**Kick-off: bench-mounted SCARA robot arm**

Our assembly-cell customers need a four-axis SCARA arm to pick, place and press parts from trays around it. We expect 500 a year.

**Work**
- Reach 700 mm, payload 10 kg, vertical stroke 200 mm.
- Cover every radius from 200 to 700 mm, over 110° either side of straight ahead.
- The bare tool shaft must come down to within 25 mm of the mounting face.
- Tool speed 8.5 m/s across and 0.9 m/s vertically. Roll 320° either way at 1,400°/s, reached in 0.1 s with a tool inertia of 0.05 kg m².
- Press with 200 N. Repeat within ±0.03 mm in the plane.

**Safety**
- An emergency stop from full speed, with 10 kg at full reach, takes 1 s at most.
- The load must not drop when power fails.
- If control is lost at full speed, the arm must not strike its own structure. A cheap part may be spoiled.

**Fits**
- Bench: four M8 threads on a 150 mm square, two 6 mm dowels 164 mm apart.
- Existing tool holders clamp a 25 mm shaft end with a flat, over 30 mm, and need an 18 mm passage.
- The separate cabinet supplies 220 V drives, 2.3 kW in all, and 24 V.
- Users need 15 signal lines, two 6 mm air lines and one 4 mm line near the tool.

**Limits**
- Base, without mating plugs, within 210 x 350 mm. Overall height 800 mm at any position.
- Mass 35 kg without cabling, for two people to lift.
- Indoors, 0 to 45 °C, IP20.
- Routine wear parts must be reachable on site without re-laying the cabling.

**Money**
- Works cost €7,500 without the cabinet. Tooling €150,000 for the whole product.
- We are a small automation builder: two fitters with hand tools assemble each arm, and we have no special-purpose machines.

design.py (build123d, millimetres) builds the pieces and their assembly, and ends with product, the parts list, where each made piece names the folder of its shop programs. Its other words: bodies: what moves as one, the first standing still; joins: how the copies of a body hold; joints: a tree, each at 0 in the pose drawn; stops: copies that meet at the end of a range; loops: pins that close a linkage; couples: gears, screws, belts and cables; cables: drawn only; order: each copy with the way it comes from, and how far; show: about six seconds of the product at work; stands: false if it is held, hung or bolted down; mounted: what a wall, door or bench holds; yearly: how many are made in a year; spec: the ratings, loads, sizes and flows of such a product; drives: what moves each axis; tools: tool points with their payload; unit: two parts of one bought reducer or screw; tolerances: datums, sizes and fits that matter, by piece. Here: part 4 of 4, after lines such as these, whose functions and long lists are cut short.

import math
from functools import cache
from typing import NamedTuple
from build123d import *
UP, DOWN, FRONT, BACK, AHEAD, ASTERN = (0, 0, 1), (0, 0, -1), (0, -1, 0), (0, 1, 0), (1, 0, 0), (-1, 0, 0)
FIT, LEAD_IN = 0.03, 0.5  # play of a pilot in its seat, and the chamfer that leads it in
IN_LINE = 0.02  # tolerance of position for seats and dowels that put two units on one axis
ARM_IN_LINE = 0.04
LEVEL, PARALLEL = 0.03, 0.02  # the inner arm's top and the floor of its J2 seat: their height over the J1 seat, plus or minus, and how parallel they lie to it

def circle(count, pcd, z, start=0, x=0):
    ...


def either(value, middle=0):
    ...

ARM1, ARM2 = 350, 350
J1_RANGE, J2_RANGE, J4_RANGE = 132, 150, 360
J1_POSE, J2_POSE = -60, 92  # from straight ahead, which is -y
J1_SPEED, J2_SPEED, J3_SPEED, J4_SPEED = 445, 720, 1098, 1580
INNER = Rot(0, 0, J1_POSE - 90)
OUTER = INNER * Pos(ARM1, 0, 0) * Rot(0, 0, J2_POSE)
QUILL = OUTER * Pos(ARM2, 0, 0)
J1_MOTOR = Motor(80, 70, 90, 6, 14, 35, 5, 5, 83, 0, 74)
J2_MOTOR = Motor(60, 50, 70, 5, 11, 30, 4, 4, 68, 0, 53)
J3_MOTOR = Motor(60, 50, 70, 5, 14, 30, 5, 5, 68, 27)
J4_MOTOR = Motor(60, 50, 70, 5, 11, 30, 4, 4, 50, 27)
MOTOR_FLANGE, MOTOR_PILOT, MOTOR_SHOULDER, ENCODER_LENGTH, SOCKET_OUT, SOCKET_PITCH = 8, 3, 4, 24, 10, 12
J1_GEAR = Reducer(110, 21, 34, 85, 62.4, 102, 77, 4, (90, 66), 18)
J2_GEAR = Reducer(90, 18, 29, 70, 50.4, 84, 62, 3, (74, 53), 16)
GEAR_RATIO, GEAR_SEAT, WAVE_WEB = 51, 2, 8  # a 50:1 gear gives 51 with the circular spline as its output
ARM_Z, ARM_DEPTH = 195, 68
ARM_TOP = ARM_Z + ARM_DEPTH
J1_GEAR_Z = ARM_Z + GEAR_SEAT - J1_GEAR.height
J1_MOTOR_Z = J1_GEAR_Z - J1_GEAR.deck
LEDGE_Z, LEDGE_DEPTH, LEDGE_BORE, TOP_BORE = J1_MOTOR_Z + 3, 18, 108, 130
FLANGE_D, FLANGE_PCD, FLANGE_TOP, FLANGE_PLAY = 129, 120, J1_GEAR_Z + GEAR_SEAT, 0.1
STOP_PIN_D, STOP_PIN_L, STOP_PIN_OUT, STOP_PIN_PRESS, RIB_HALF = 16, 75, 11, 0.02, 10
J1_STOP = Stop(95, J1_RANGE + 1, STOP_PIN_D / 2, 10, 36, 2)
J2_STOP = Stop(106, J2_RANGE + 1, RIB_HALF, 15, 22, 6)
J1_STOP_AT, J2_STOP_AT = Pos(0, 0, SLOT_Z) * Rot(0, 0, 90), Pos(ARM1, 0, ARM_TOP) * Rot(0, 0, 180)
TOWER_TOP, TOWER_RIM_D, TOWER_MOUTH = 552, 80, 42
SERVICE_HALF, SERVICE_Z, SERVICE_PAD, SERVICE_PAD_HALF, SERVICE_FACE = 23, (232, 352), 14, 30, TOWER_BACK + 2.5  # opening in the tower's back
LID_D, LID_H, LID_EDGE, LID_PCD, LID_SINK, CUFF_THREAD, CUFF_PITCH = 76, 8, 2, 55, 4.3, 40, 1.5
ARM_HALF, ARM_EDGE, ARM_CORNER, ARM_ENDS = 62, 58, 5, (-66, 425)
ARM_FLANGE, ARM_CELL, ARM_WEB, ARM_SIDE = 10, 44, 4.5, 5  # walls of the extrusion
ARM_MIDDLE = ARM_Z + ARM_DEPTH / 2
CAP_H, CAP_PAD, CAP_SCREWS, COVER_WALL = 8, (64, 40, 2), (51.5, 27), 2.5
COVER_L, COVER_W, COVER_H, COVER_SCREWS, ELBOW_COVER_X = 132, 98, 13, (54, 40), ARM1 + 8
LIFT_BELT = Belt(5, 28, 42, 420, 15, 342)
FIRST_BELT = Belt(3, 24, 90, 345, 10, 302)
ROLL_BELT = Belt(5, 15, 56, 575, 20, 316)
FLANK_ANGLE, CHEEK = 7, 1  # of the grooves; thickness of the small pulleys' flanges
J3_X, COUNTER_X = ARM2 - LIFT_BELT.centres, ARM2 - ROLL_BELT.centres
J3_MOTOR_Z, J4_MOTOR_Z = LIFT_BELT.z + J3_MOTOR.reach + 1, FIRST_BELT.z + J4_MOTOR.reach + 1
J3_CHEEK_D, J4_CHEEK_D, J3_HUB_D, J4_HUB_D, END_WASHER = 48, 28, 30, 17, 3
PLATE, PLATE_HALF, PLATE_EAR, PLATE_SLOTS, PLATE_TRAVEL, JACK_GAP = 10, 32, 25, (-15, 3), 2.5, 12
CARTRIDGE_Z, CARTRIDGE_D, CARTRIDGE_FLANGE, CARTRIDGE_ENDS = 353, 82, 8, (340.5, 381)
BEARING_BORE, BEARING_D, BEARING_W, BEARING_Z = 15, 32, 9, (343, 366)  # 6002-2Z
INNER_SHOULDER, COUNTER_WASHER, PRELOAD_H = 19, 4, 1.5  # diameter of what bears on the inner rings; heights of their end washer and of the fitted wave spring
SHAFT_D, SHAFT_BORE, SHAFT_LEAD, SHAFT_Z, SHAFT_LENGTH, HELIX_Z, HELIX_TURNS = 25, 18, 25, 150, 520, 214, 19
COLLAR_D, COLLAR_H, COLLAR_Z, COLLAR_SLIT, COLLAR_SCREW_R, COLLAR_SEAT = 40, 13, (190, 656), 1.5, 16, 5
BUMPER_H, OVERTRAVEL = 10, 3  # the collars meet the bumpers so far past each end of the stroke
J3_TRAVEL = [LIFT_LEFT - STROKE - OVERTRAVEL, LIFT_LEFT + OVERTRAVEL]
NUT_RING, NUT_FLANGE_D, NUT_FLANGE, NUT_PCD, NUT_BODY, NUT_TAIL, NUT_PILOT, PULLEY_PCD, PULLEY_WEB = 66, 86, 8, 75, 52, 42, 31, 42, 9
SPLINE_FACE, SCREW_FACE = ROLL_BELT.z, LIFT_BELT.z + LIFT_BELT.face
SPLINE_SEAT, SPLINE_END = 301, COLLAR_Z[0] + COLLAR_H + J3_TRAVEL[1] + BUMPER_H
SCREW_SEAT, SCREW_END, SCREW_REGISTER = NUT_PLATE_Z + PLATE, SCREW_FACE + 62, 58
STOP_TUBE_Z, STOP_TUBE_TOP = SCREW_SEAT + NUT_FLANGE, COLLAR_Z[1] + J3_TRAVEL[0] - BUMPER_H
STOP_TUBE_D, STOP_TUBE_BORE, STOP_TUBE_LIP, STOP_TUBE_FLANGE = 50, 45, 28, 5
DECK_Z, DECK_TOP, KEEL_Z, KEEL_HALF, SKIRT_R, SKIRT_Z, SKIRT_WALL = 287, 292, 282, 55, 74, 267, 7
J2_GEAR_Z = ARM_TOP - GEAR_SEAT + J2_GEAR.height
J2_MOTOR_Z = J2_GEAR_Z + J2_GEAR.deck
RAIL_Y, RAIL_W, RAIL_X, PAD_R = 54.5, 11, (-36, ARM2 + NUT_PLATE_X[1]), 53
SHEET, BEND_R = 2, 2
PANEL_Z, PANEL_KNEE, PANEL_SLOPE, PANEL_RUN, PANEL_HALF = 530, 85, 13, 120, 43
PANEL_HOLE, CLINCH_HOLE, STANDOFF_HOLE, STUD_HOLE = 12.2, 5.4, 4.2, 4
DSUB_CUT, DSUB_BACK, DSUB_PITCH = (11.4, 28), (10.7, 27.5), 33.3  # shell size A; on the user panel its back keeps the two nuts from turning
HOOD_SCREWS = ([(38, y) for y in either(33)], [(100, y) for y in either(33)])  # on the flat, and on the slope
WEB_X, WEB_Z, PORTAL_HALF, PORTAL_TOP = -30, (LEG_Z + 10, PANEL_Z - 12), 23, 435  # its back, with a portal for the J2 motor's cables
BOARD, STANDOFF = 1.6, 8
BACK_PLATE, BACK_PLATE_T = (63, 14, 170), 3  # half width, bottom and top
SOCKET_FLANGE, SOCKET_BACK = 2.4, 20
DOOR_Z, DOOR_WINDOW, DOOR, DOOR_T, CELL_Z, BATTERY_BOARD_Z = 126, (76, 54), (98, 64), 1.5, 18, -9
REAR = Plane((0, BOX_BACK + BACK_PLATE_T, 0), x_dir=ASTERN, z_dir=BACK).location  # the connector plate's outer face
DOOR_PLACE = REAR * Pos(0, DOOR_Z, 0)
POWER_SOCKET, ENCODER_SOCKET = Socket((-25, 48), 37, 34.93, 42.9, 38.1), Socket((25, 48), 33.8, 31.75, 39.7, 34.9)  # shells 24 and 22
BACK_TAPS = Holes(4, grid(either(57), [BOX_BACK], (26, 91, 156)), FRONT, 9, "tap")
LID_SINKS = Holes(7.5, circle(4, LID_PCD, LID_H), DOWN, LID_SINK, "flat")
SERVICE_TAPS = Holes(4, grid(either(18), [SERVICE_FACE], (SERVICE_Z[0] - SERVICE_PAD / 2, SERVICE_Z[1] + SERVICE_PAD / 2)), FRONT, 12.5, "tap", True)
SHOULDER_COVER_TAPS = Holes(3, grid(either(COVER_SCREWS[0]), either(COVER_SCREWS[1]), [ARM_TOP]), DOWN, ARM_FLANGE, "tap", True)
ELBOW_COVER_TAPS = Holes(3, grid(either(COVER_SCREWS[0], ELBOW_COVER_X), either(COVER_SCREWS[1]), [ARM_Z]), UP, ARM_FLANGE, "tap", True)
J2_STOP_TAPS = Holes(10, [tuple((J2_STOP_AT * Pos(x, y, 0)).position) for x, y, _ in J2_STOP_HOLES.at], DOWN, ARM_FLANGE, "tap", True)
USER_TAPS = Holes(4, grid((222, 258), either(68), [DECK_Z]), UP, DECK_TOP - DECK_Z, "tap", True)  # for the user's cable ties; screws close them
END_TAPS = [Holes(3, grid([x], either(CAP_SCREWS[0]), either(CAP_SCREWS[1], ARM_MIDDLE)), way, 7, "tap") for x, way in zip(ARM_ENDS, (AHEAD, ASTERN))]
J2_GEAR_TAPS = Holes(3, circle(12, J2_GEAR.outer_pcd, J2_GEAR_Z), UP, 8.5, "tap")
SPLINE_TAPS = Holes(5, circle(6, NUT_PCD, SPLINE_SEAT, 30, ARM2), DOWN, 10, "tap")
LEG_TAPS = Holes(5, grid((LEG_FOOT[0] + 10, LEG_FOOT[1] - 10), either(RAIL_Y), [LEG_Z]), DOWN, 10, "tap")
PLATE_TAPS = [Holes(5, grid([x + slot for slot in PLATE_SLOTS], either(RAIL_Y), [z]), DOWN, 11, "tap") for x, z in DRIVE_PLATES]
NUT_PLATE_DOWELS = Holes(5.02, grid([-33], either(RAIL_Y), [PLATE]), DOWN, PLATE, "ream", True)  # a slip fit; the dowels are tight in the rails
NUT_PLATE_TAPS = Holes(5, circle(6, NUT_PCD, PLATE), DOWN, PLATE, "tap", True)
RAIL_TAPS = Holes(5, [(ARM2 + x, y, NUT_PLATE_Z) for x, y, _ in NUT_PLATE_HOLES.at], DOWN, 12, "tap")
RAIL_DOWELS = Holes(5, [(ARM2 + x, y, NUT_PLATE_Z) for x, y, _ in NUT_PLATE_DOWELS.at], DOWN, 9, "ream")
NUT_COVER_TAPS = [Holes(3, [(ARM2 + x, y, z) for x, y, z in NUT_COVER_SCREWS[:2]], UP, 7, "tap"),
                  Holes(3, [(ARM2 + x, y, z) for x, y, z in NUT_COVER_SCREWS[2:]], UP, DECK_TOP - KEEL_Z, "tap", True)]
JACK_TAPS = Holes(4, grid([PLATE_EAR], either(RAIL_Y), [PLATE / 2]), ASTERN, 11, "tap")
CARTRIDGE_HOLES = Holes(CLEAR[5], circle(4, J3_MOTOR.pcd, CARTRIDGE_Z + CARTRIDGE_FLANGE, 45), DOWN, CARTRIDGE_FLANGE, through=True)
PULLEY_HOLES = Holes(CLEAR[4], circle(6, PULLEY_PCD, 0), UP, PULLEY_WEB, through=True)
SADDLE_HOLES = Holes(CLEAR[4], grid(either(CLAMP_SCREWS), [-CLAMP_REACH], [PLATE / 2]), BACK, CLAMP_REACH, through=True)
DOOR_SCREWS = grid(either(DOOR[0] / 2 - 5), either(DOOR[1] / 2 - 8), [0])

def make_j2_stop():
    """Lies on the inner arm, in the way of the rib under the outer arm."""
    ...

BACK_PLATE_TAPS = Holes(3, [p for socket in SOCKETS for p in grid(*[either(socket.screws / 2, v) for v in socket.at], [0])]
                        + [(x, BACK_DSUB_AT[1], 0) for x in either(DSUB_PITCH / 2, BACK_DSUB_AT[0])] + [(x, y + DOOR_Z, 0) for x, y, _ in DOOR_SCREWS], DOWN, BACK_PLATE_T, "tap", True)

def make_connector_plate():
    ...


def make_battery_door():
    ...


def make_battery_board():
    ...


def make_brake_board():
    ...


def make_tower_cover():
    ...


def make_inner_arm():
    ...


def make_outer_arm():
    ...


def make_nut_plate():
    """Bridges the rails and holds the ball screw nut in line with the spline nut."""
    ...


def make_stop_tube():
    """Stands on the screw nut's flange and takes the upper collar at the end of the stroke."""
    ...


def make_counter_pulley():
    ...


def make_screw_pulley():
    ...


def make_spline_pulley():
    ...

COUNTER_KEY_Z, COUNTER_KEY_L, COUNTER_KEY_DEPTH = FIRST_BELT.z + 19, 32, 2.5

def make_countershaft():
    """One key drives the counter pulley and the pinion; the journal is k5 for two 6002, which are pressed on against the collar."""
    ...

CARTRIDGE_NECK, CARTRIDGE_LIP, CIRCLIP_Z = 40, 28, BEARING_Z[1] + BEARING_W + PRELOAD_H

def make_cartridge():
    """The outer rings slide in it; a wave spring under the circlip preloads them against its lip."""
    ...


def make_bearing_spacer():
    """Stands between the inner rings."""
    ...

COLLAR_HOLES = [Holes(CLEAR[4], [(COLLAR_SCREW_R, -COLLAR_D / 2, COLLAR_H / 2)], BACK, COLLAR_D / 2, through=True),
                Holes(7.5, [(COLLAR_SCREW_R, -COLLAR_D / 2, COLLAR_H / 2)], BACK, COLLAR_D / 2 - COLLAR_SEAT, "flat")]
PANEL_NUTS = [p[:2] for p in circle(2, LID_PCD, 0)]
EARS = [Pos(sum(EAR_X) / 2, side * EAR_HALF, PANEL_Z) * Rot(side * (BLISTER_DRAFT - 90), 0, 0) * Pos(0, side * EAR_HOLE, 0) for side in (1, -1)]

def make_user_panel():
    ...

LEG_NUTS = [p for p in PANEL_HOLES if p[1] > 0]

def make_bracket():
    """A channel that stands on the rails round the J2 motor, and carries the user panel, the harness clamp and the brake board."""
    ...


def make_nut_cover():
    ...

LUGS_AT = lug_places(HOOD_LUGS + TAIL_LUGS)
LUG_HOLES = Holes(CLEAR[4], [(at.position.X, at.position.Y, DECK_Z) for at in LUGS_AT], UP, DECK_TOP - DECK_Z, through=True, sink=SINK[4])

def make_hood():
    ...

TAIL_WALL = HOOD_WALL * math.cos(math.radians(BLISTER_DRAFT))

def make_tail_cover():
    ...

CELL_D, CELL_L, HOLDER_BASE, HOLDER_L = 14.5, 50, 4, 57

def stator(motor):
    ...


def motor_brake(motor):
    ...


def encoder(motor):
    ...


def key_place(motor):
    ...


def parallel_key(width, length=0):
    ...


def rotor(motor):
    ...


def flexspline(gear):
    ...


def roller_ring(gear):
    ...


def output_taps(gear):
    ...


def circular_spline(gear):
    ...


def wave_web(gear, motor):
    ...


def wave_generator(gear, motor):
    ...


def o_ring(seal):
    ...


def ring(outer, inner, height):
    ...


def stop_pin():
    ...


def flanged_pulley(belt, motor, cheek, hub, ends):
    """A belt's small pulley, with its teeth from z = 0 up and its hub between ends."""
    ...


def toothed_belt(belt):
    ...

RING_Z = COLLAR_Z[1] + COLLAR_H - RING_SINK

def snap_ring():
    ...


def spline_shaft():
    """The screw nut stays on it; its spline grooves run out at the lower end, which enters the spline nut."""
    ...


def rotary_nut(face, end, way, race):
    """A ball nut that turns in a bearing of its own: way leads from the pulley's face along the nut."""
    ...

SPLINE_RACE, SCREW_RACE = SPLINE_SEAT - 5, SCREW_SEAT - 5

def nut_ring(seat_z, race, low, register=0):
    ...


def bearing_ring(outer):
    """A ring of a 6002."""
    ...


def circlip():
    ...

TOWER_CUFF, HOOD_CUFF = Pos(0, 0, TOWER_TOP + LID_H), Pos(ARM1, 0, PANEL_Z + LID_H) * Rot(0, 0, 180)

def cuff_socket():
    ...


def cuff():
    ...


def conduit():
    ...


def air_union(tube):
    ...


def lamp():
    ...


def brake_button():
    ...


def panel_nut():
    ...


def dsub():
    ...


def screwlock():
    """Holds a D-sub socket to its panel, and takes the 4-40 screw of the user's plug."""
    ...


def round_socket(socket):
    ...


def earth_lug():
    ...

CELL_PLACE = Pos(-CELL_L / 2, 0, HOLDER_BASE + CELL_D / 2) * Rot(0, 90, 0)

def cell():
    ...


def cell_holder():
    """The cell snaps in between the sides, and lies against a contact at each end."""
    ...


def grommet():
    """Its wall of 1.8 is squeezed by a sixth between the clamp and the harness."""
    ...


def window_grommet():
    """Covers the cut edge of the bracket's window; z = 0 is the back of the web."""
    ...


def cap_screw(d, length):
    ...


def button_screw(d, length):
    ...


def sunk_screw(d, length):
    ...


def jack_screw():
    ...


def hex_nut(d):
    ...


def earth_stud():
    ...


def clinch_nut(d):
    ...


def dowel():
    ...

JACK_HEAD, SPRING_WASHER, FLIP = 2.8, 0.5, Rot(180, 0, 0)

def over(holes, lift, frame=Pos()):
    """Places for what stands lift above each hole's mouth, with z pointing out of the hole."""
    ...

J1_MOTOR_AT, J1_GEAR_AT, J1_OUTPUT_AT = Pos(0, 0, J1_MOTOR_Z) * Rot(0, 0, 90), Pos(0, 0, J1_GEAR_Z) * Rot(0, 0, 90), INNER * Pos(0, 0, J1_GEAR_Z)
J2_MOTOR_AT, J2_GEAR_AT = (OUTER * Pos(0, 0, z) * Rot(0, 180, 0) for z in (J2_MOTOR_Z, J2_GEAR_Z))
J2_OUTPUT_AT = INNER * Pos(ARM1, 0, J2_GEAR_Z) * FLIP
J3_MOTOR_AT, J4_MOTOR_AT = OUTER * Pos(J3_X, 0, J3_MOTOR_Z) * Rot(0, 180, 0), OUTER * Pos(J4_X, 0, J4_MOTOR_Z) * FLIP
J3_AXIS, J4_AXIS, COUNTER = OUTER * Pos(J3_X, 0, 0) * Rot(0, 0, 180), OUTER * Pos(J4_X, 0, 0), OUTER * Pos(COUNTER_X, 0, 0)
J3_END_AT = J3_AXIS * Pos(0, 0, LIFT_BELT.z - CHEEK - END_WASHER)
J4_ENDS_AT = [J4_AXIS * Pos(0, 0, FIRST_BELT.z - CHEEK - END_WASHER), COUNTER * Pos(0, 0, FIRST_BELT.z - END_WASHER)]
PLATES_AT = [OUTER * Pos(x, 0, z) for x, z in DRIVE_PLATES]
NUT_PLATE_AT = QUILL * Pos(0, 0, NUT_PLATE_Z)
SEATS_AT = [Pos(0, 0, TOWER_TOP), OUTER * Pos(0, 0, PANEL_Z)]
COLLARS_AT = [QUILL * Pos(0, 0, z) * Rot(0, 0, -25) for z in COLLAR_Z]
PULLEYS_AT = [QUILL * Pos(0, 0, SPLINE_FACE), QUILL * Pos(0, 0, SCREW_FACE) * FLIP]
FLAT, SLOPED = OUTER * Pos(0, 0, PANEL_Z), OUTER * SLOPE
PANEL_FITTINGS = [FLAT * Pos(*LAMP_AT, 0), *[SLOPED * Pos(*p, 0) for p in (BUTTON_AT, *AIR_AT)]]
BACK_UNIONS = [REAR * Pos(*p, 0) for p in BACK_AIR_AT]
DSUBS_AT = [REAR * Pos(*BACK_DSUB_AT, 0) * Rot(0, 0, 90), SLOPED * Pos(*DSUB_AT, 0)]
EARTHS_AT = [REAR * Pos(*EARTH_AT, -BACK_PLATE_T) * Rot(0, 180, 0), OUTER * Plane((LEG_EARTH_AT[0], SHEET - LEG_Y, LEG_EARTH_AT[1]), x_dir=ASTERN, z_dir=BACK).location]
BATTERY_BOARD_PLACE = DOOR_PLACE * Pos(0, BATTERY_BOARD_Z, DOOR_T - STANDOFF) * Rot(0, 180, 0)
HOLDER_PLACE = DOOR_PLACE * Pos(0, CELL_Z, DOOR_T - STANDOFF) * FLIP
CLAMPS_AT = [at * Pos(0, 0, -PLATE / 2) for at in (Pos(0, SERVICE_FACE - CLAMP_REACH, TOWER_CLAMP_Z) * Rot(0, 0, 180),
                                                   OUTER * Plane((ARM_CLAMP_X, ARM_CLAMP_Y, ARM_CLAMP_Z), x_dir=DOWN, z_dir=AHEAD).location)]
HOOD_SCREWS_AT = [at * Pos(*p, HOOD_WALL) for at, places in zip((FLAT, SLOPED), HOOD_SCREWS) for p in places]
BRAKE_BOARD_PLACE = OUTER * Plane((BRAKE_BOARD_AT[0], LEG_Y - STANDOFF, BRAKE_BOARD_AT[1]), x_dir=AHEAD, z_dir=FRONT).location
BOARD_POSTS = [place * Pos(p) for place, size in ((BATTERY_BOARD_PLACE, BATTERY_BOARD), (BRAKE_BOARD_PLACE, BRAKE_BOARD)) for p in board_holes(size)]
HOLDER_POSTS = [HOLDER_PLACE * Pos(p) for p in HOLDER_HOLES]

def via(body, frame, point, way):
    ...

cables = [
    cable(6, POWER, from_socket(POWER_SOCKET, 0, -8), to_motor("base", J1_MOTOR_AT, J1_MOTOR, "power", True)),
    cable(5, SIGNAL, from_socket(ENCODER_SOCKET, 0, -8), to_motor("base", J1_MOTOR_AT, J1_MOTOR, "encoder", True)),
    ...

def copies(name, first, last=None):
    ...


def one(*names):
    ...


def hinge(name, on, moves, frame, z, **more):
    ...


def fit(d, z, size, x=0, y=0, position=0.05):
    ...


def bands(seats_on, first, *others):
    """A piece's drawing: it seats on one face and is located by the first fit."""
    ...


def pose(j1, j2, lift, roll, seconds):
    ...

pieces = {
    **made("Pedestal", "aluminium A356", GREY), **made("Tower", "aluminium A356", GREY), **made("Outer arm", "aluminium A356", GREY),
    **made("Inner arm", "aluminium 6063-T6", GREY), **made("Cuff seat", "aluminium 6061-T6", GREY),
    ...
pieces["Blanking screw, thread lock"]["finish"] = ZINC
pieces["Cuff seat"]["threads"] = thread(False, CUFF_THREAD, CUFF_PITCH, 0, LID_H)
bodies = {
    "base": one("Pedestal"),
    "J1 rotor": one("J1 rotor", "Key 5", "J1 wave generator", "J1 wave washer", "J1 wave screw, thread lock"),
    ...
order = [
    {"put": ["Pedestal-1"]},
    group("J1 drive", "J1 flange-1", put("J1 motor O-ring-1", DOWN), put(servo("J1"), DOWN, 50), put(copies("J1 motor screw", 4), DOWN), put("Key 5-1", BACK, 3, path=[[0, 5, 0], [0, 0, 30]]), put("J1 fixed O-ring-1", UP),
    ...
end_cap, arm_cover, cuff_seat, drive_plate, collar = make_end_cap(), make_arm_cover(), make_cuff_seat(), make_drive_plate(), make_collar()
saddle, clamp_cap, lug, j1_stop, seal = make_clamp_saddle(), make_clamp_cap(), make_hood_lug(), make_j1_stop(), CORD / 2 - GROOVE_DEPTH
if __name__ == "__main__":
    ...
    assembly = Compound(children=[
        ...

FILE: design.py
        Plane((0, SERVICE_FACE, 0), x_dir=ASTERN, z_dir=BACK).location * make_tower_cover(),  # Tower cover-1
        *[at * button_screw(4, 10) for at in over(SERVICE_TAPS, DOOR_T)],  # Tower cover screw, thread lock
        *[at * cuff_seat for at in SEATS_AT],  # Cuff seat
        *[at * cap_screw(4, 10) for place in SEATS_AT for at in over(LID_SINKS, -LID_SINK, place)],  # Cuff seat screw, thread lock
        *[at * Pos(0, 0, LID_H) * cuff_socket() for at in SEATS_AT],  # Cuff socket
        *[INNER * at * cuff() for at in (TOWER_CUFF, HOOD_CUFF)],  # Cuff
        INNER * conduit(),  # Conduit-1
        REAR * make_connector_plate(),  # Connector plate-1
        *[at * button_screw(4, 10) for at in over(BACK_TAPS, BACK_PLATE_T)],  # Connector plate screw, thread lock
        REAR * Pos(*POWER_SOCKET.at, 0) * round_socket(POWER_SOCKET),  # Power socket-1
        REAR * Pos(*ENCODER_SOCKET.at, 0) * round_socket(ENCODER_SOCKET),  # Encoder socket-1
        *[at * button_screw(3, 6) for at in over(BACK_PLATE_TAPS, SOCKET_FLANGE, REAR)[:8]],  # Socket screw, thread lock
        *[at * dsub() for at in DSUBS_AT],  # D-sub socket
        *[at * Pos(0, y, 1) * screwlock() for at in DSUBS_AT for y in either(DSUB_PITCH / 2)],  # D-sub screw, thread lock
        *[DSUBS_AT[1] * Pos(0, y, -SHEET) * FLIP * hex_nut(3) for y in either(DSUB_PITCH / 2)],  # D-sub nut
        *[at * air_union(6) for at in BACK_UNIONS[:2] + PANEL_FITTINGS[2:4]],  # Air union 6
        *[at * air_union(4) for at in (BACK_UNIONS[2], PANEL_FITTINGS[4])],  # Air union 4
        *[at * Pos(0, 0, -BACK_PLATE_T) * FLIP * panel_nut() for at in BACK_UNIONS],  # Panel nut
        *[at * Pos(0, 0, -wall) * earth_stud() for at, wall in zip(EARTHS_AT, (BACK_PLATE_T, SHEET))],  # Earth stud
        *[at * earth_lug() for at in EARTHS_AT],  # Earth lug
        *[at * Pos(0, 0, 1 + SPRING_WASHER) * hex_nut(4) for at in EARTHS_AT],  # Earth nut
        DOOR_PLACE * make_battery_door(),  # Battery door-1
        *[DOOR_PLACE * Pos(x, y, DOOR_T) * button_screw(3, 5) for x, y, _ in DOOR_SCREWS],  # Door screw, thread lock
        BATTERY_BOARD_PLACE * make_battery_board(),  # Battery board-1
        *[at * Pos(0, 0, -STANDOFF) * ring(STANDOFF_HOLE, 3, STANDOFF) for at in BOARD_POSTS + HOLDER_POSTS],  # Standoff
        *[at * Pos(0, 0, BOARD) * button_screw(3, 5) for at in BOARD_POSTS],  # Board screw, thread lock
        HOLDER_PLACE * cell_holder(),  # Battery holder-1
        *[at * Pos(0, 0, HOLDER_BASE / 2) * button_screw(3, 5) for at in HOLDER_POSTS],  # Holder screw, nylon lock patch
        HOLDER_PLACE * CELL_PLACE * cell(),  # Battery-1
        INNER * make_inner_arm(),  # Inner arm-1
        *[at * cap_screw(4, 16) for at in over(output_taps(J1_GEAR), ARM_FLANGE - GEAR_SEAT, J1_OUTPUT_AT)],  # J1 output screw, thread lock
        *[at * cap_screw(3, 16) for at in over(output_taps(J2_GEAR), ARM_FLANGE - GEAR_SEAT, J2_OUTPUT_AT)],  # J2 output screw, thread lock
        INNER * Pos(J1_STOP.radius, 0, ARM_Z - STOP_PIN_OUT) * stop_pin(),  # Stop pin-1
        INNER * J2_STOP_AT * make_j2_stop(),  # J2 stop-1
        *[at * sunk_screw(10, 25) for at in over(J2_STOP_TAPS, J2_STOP.plate, INNER)],  # J2 stop screw 12.9, thread lock
        *[INNER * Plane((x, 0, ARM_MIDDLE), x_dir=BACK, z_dir=way).location * end_cap for x, way in zip(ARM_ENDS, (ASTERN, AHEAD))],  # End cap
        *[at * cap_screw(3, 8) for holes in END_TAPS for at in over(holes, COVER_WALL, INNER)],  # End cap screw, nylon lock patch
        *[INNER * at * arm_cover for at in (Pos(0, 0, ARM_TOP), Pos(ELBOW_COVER_X, 0, ARM_Z) * FLIP)],  # Arm cover
        *[at * cap_screw(3, 8) for holes in (SHOULDER_COVER_TAPS, ELBOW_COVER_TAPS) for at in over(holes, COVER_WALL, INNER)],  # Cover screw, nylon lock patch
        OUTER * make_outer_arm(),  # Outer arm-1
        *[at * button_screw(4, 6) for at in over(USER_TAPS, 0, OUTER)],  # Blanking screw, thread lock
        J2_MOTOR_AT * Pos(0, 0, -seal) * o_ring(J2_MOTOR.seal),  # J2 motor O-ring-1
        J2_MOTOR_AT * stator(J2_MOTOR),  # J2 stator-1
        J2_MOTOR_AT * rotor(J2_MOTOR),  # J2 rotor-1
        J2_MOTOR_AT * encoder(J2_MOTOR),  # J2 encoder-1
        J2_MOTOR_AT * key_place(J2_MOTOR) * parallel_key(4),  # Key 4-1
        *[at * Pos(p) * FLIP * cap_screw(5, 16) for at in (J2_MOTOR_AT, J4_MOTOR_AT, J3_MOTOR_AT) for p in circle(4, J2_MOTOR.pcd, -MOTOR_FLANGE, 45)],  # Motor screw
        J2_GEAR_AT * Pos(0, 0, seal) * o_ring(J2_GEAR.seals[0]),  # J2 fixed O-ring-1
        J2_GEAR_AT * flexspline(J2_GEAR),  # J2 flexspline-1
        J2_GEAR_AT * roller_ring(J2_GEAR),  # J2 crossed roller ring-1
        J2_OUTPUT_AT * circular_spline(J2_GEAR),  # J2 circular spline-1
        J2_GEAR_AT * wave_generator(J2_GEAR, J2_MOTOR),  # J2 wave generator-1
        J2_GEAR_AT * Pos(0, 0, wave_web(J2_GEAR, J2_MOTOR)) * ring(9, 4.3, 0.8),  # J2 wave washer-1
        J2_GEAR_AT * Pos(0, 0, wave_web(J2_GEAR, J2_MOTOR) + 0.8) * cap_screw(4, 16),  # J2 wave screw, thread lock-1
        *[at * cap_screw(3, 25) for at in over(J2_GEAR_TAPS, J2_GEAR.ring, OUTER)],  # J2 reducer screw, thread lock
        J2_OUTPUT_AT * Pos(0, 0, J2_GEAR.height - seal) * o_ring(J2_GEAR.seals[1]),  # J2 output O-ring-1
        *[at * drive_plate for at in PLATES_AT],  # Drive plate
        *[at * ring(10, 5.3, 1) for holes in PLATE_TAPS for at in over(holes, PLATE, OUTER)],  # Drive plate washer
        *[at * cap_screw(5, 20) for holes in PLATE_TAPS for at in over(holes, PLATE + 1, OUTER)],  # Drive plate screw
        *[at * jack_screw() for place in PLATES_AT for at in over(JACK_TAPS, JACK_GAP - JACK_HEAD, place)],  # Jack screw
        *[at * hex_nut(4) for place in PLATES_AT for at in over(JACK_TAPS, 0, place)],  # Jack nut
        J3_MOTOR_AT * stator(J3_MOTOR),  # J3 stator-1
        J3_MOTOR_AT * rotor(J3_MOTOR),  # J3 rotor-1
        J3_MOTOR_AT * motor_brake(J3_MOTOR),  # J3 brake-1
        J3_MOTOR_AT * encoder(J3_MOTOR),  # J3 encoder-1
        J3_MOTOR_AT * key_place(J3_MOTOR) * parallel_key(5),  # Key 5-2
        J3_AXIS * Pos(0, 0, LIFT_BELT.z) * flanged_pulley(LIFT_BELT, J3_MOTOR, J3_CHEEK_D, J3_HUB_D, (-CHEEK, J3_MOTOR_Z - MOTOR_SHOULDER - LIFT_BELT.z)),  # J3 motor pulley-1
        J3_END_AT * ring(22, 5.3, END_WASHER),  # J3 end washer-1
        J3_END_AT * FLIP * cap_screw(5, 16),  # J3 end screw, thread lock-1
        OUTER * Pos(J3_X, 0, LIFT_BELT.z + 1) * toothed_belt(LIFT_BELT),  # J3 belt-1
        J4_MOTOR_AT * stator(J4_MOTOR),  # J4 stator-1
        J4_MOTOR_AT * rotor(J4_MOTOR),  # J4 rotor-1
        J4_MOTOR_AT * motor_brake(J4_MOTOR),  # J4 brake-1
        J4_MOTOR_AT * encoder(J4_MOTOR),  # J4 encoder-1
        J4_MOTOR_AT * key_place(J4_MOTOR) * parallel_key(4),  # Key 4-2
        J4_AXIS * Pos(0, 0, FIRST_BELT.z) * flanged_pulley(FIRST_BELT, J4_MOTOR, J4_CHEEK_D, J4_HUB_D, (-CHEEK, J4_MOTOR_Z - MOTOR_SHOULDER - FIRST_BELT.z)),  # J4 motor pulley-1
        *[at * ring(18, 4.3, END_WASHER) for at in J4_ENDS_AT],  # J4 end washer
        *[at * FLIP * cap_screw(4, 12) for at in J4_ENDS_AT],  # Pulley end screw, thread lock
        J4_AXIS * Pos(0, 0, FIRST_BELT.z + 1) * toothed_belt(FIRST_BELT),  # J4 first belt-1
        COUNTER * make_cartridge(),  # Cartridge-1
        *[at * cap_screw(5, 16) for at in over(CARTRIDGE_HOLES, 0, COUNTER)],  # Cartridge screw
        *[COUNTER * Pos(0, 0, z) * bearing_ring(False) for z in BEARING_Z],  # Bearing inner ring
        *[COUNTER * Pos(0, 0, z) * bearing_ring(True) for z in BEARING_Z],  # Bearing outer ring
        COUNTER * Pos(0, 0, BEARING_Z[0] + BEARING_W) * make_bearing_spacer(),  # Bearing spacer-1
        COUNTER * Pos(0, 0, CIRCLIP_Z - PRELOAD_H) * ring(31.5, 26.5, PRELOAD_H + 0.1),  # Preload washer-1
        COUNTER * Pos(0, 0, CIRCLIP_Z + 0.1) * circlip(),  # Circlip-1
        COUNTER * make_countershaft(),  # Countershaft-1
        COUNTER * Pos(0, 0, BEARING_Z[1] + BEARING_W) * ring(INNER_SHOULDER, 6.4, COUNTER_WASHER),  # Countershaft washer-1
        COUNTER * Pos(0, 0, BEARING_Z[1] + BEARING_W + COUNTER_WASHER) * cap_screw(6, 16),  # Countershaft screw, thread lock-1
        COUNTER * Pos(J4_MOTOR.shaft / 2 - COUNTER_KEY_DEPTH, 0, COUNTER_KEY_Z) * parallel_key(4, COUNTER_KEY_L),  # Countershaft key-1
        COUNTER * Pos(0, 0, ROLL_BELT.z) * flanged_pulley(ROLL_BELT, J4_MOTOR, J4_CHEEK_D, J4_HUB_D, (-2, ROLL_BELT.face + 2)),  # Pinion-1
        COUNTER * Pos(0, 0, FIRST_BELT.z) * make_counter_pulley(),  # Counter pulley-1
        COUNTER * Pos(0, 0, ROLL_BELT.z + 1) * toothed_belt(ROLL_BELT),  # J4 second belt-1
        QUILL * rotary_nut(SPLINE_FACE, SPLINE_END, -1, SPLINE_RACE),  # Spline nut-1
        QUILL * nut_ring(SPLINE_SEAT, SPLINE_RACE, KEEL_Z + 2),  # Spline nut bearing ring-1
        *[at * cap_screw(5, 16) for at in over(SPLINE_TAPS, NUT_FLANGE, OUTER)],  # Spline nut screw
        PULLEYS_AT[0] * make_spline_pulley(),  # Spline pulley-1
        PULLEYS_AT[1] * make_screw_pulley(),  # Screw pulley-1
        *[at * Pos(x, y, PULLEY_WEB) * cap_screw(4, 16) for at in PULLEYS_AT for x, y, _ in PULLEY_HOLES.at],  # Nut pulley screw, thread lock
        NUT_PLATE_AT * make_nut_plate(),  # Nut plate-1
        *[at * dowel() for at in over(RAIL_DOWELS, -8, OUTER)],  # Dowel
        *[at * cap_screw(5, 20) for at in over(RAIL_TAPS, PLATE, OUTER)],  # Nut plate screw
        QUILL * rotary_nut(SCREW_FACE, SCREW_END, 1, SCREW_RACE),  # Screw nut-1
        QUILL * nut_ring(SCREW_SEAT, SCREW_RACE, SCREW_SEAT - 17, SCREW_REGISTER - FIT),  # Screw nut bearing ring-1
        QUILL * make_stop_tube(),  # Stop tube-1
        *[at * cap_screw(5, 20) for at in over(NUT_PLATE_TAPS, NUT_FLANGE + STOP_TUBE_FLANGE, NUT_PLATE_AT)],  # Screw nut screw
        *[QUILL * Pos(0, 0, z) * ring(COLLAR_D, SHAFT_D + 1, BUMPER_H) for z in (SPLINE_END - BUMPER_H, STOP_TUBE_TOP)],  # Bumper ring
        QUILL * Pos(0, 0, SHAFT_Z) * spline_shaft(),  # Shaft-1

        QUILL * Pos(0, 0, RING_Z) * snap_ring(),  # Snap ring-1
        *[at * collar for at in COLLARS_AT],  # Collar
        *[over(COLLAR_HOLES[1], -COLLAR_HOLES[1].depth, at)[0] * cap_screw(4, 12) for at in COLLARS_AT],  # Collar screw, thread lock
        OUTER * make_bracket(),  # Bracket-1
        OUTER * Plane.YZ.offset(WEB_X).location * window_grommet(),  # Window grommet-1
        *[at * cap_screw(5, 10) for at in over(LEG_TAPS, SHEET, OUTER)],  # Bracket screw, thread lock
        *[FLAT * Pos(x, side * y, -2 * SHEET) * FLIP * clinch_nut(4) for side in (1, -1) for x, y in LEG_NUTS],  # Clinch nut
        *[at * Pos(*p, -SHEET) * FLIP * clinch_nut(4) for at, places in ((FLAT, PANEL_NUTS), (SLOPED, HOOD_SCREWS[1])) for p in places],  # Clinch nut
        *[OUTER * ear * Pos(0, 0, -SHEET) * FLIP * clinch_nut(3) for ear in EARS],  # Ear nut
        BRAKE_BOARD_PLACE * make_brake_board(),  # Brake board-1
        OUTER * make_user_panel(),  # User panel-1
        PANEL_FITTINGS[0] * lamp(),  # Lamp-1
        PANEL_FITTINGS[1] * brake_button(),  # Brake button-1
        *[at * Pos(0, 0, -SHEET) * FLIP * panel_nut() for at in PANEL_FITTINGS],  # Panel nut
        OUTER * make_hood(),  # Hood-1
        *[at * ring(9, 4.3, SPRING_WASHER) for at in HOOD_SCREWS_AT + [place * Pos(0, 0, 1) for place in EARTHS_AT]],  # Spring washer
        *[at * Pos(0, 0, SPRING_WASHER) * button_screw(4, 10) for at in HOOD_SCREWS_AT],  # Hood screw
        *[OUTER * at * lug for at in LUGS_AT],  # Hood lug
        *[at * sunk_screw(4, 16) for at in over(LUG_HOLES, 0, OUTER)],  # Rim screw, nylon lock patch
        OUTER * make_tail_cover(),  # Tail cover-1
        *[OUTER * ear * Pos(0, 0, TAIL_WALL) * cap_screw(3, 8) for ear in EARS],  # Tail cover screw, nylon lock patch
        *[at * saddle for at in CLAMPS_AT],  # Clamp saddle
        *[at * clamp_cap for at in CLAMPS_AT],  # Clamp cap
        *[at * grommet() for at in CLAMPS_AT],  # Grommet
        *[at * cap_screw(4, 40) for place, wall in zip(CLAMPS_AT, (DOOR_T, SHEET)) for at in over(SADDLE_HOLES, wall, place)],  # Clamp screw, thread lock
        QUILL * Pos(0, 0, KEEL_Z) * FLIP * make_nut_cover(),  # Nut cover-1
        *[at * cap_screw(3, 8) for holes in NUT_COVER_TAPS for at in over(holes, COVER_WALL, OUTER)],  # Nut cover screw, nylon lock patch
    ])

product = {
    "name": "Four-axis SCARA robot arm, 700 mm, 10 kg",
    "yearly": 500,
    "pieces": pieces,
    "bodies": bodies,
    "joins": [
        *[[nut, sheet, "press"] for nut, sheet in zip(copies("Clinch nut", 8) + copies("Ear nut", 2), ["Bracket-1"] * 4 + ["User panel-1"] * 6)],
        *[[post, sheet, "press"] for post, sheet in zip(copies("Standoff", 10), ["Battery door-1"] * 4 + ["Bracket-1"] * 4 + ["Battery door-1"] * 2)],
        ["Earth stud-1", "Connector plate-1", "press"], ["Earth stud-2", "Bracket-1", "press"], ["Stop pin-1", "Inner arm-1", "press"],
        *[[pin, "Outer arm-1", "press"] for pin in copies("Dowel", 2)], *[[inner, "Countershaft-1", "press"] for inner in copies("Bearing inner ring", 2)],
        *[[collar, "Shaft-1", "clamp"] for collar in copies("Collar", 2)], *[["Conduit-1", end, "snap"] for end in copies("Cuff", 2)],
        *[[lug, cover, "glue"] for lug, cover in zip(copies("Hood lug", 8), ["Hood-1"] * 6 + ["Tail cover-1"] * 2)],  # methacrylate, in a jig
        *[[cushion, stop, "glue"] for cushion, stop in zip(copies("Stop pad", 4), copies("J1 stop", 2) + ["J2 stop-1"] * 2)],
        ["Bumper ring-1", "Spline nut-1", "glue"], ["Bumper ring-2", "Stop tube-1", "glue"], ["Battery-1", "Battery holder-1", "snap"]],
    "joints": [
        # The stops of J1 and J2 are met 1 degree beyond their ranges.
        # Keep-out zone, held by the controller's safe soft limits: J2 past 120 while J1 is past 60 degrees to the same side. At its edge the hood is 21 from the tower.
        # A screw in a spare boss meets the J2 stop at 121, with the hood 18 clear, and ends a runaway at half speed by 123.5, with 9 left; a pin in a spare hole ends J1 at 113 degrees.
        hinge("J1", "base", "inner arm", Pos(), J1_GEAR_Z + 12, range=list(either(J1_RANGE, -J1_POSE))),
        hinge("J2", "inner arm", "outer arm", OUTER, J2_GEAR_Z - 11, range=list(either(J2_RANGE, -J2_POSE))),
        hinge("J4", "outer arm", "spline nut", QUILL, SPLINE_RACE, range=list(either(J4_RANGE))),
        # J3 can travel from bumper to bumper; the controller keeps it to the stroke, which leaves the overtravel free at each end.
        hinge("J3", "spline nut", "shaft", QUILL, SPLINE_RACE, type="slide", range=J3_TRAVEL),
        hinge("J1 motor", "base", "J1 rotor", Pos(), J1_MOTOR_Z), hinge("J2 motor", "outer arm", "J2 rotor", OUTER, J2_MOTOR_Z),
        hinge("J3 motor", "outer arm", "J3 rotor", J3_AXIS, J3_MOTOR_Z), hinge("J4 motor", "outer arm", "J4 rotor", J4_AXIS, J4_MOTOR_Z),
        hinge("countershaft", "outer arm", "countershaft", COUNTER, CARTRIDGE_Z), hinge("screw nut", "outer arm", "screw nut", QUILL, SCREW_RACE),
        hinge("conduit swivel", "base", "conduit", Pos(), TOWER_TOP + LID_H)],
    "loops": [{"between": ["conduit", "outer arm"], "at": via("", OUTER, (0, 0, PANEL_Z + LID_H), UP)[1], "axis": list(UP)}],
    "couples": [
        {"follows": "J1 motor", "drive": "J1", "ratio": GEAR_RATIO, "between": one("J1 wave generator", "J1 circular spline"), "unit": True},
        {"follows": "J2 motor", "drive": "J2", "ratio": -GEAR_RATIO, "between": one("J2 wave generator", "J2 flexspline"), "unit": True},
        {"follows": "screw nut", "drive": "J3", "ratio": -360 / SHAFT_LEAD, "between": one("Screw nut", "Shaft"), "unit": True},
        {"follows": "J3 motor", "drive": "screw nut", "between": one("J3 motor pulley", "Screw pulley"), "belt": "J3 belt-1"},
        {"follows": "countershaft", "drive": "J4", "between": one("Pinion", "Spline pulley"), "belt": "J4 second belt-1"},
        {"follows": "J4 motor", "drive": "countershaft", "between": one("J4 motor pulley", "Counter pulley"), "belt": "J4 first belt-1"}],
    "stops": [{"joint": "J3", "at": J3_TRAVEL[1], "between": one("Collar", "Bumper ring")}, {"joint": "J3", "at": J3_TRAVEL[0], "between": ["Collar-2", "Bumper ring-2"]}],
    # J1 and J2 are rated at what their reducers bear, which is less than the motors give. Their bearings allow tilting moments of 258 and 187 N m, of which the
    # weights take 157 and 60 at full reach: the controller scales speed, acceleration and J3's force by payload and reach, so that the sum stays within them.
    "drives": [
        {"joint": "J1", "by": one("J1 stator", "J1 rotor"), "rated": 72, "peak": 127, "speed": J1_SPEED},
        {"joint": "J2", "by": one("J2 stator", "J2 rotor"), "rated": 44, "peak": 73, "speed": J2_SPEED},
        {"joint": "J3", "by": one("J3 stator", "J3 rotor"), "rated": 400, "peak": 900, "speed": J3_SPEED, "brake": True, "with": "J4"},
        {"joint": "J4", "by": one("J4 stator", "J4 rotor"), "rated": 8, "peak": 18, "speed": J4_SPEED, "brake": True}],
    "tools": [{"on": "Shaft-1", "at": via("", QUILL, (0, 0, SHAFT_Z), UP)[1], "payload_kg": 10}],
    "tolerances": {
        "Pedestal": bands((0, FLANGE_PCD / 2, LEDGE_Z), fit(LEDGE_BORE, LEDGE_Z - 2, "H8")),
        "J1 flange": bands((0, 40, J1_GEAR_Z), fit(J1_GEAR.outer, J1_GEAR_Z + 1, "H6"), fit(J1_MOTOR.pilot, J1_MOTOR_Z + 2, "H6", position=IN_LINE), fit(LEDGE_BORE - FLANGE_PLAY, LEDGE_Z - 1, "h7")),
        "Inner arm": bands((0, 28, ARM_Z + GEAR_SEAT), fit(J1_GEAR.spline, ARM_Z + 1, "H7"), fit(J2_GEAR.spline, ARM_TOP - 1, "H7", ARM1),
                           *[{"at": at, "place": LEVEL, "parallel": PARALLEL} for at in ([ARM1, 24, ARM_TOP - GEAR_SEAT], [ARM1 / 2, 0, ARM_TOP])]),
        "Outer arm": bands((0, 30, J2_GEAR_Z), fit(J2_GEAR.outer, J2_GEAR_Z - 1, "H6"), fit(J2_MOTOR.pilot, J2_MOTOR_Z - 2, "H6", position=ARM_IN_LINE),
                           fit(NUT_RING, SPLINE_SEAT - 5, "H7", ARM2, position=ARM_IN_LINE), *[fit(RAIL_DOWELS.d, z - 4, "H7", x, y, ARM_IN_LINE) for x, y, z in RAIL_DOWELS.at]),
        "Nut plate": bands((-45, RAIL_Y, 0), fit(NUT_RING, PLATE / 2, "H7"), *[fit(NUT_PLATE_DOWELS.d, PLATE / 2, "H7", x, y, IN_LINE) for x, y, _ in NUT_PLATE_DOWELS.at]),
        "Cartridge": bands((0, 35, CARTRIDGE_Z), fit(BEARING_D, BEARING_Z[1], "H7")),
        "Countershaft": bands((0, 8.5, BEARING_Z[0]), fit(BEARING_BORE, BEARING_Z[1], [0, 0.009]))},  # k5 starts at +0.001
    "cables": cables,
    "order": order,
    "show": [pose(-70, 55, 40, 0, 0.7), pose(-70, 55, -120, 0, 0.5), pose(-70, 55, 40, 0, 0.5), pose(75, -100, 40, 270, 1.5), pose(75, -100, -120, 270, 0.5), pose(75, -100, 40, 270, 0.5),
             pose(0, 0, 40, -120, 0.9), pose(J1_POSE, J2_POSE, 0, 0, 0.9)],
    "stands": False,
    "mounted": ["Pedestal-1"],
    "spec": {"grams": 31000, "volts": 220, "watts": 2300, "ip": 20, "celsius": [0, 45], "ambient": 45, "loads": [{"on": "Shaft-1", "newtons": 200, "way": list(UP), "at": via("", QUILL, (0, 0, SHAFT_Z), UP)[1]}]},
}
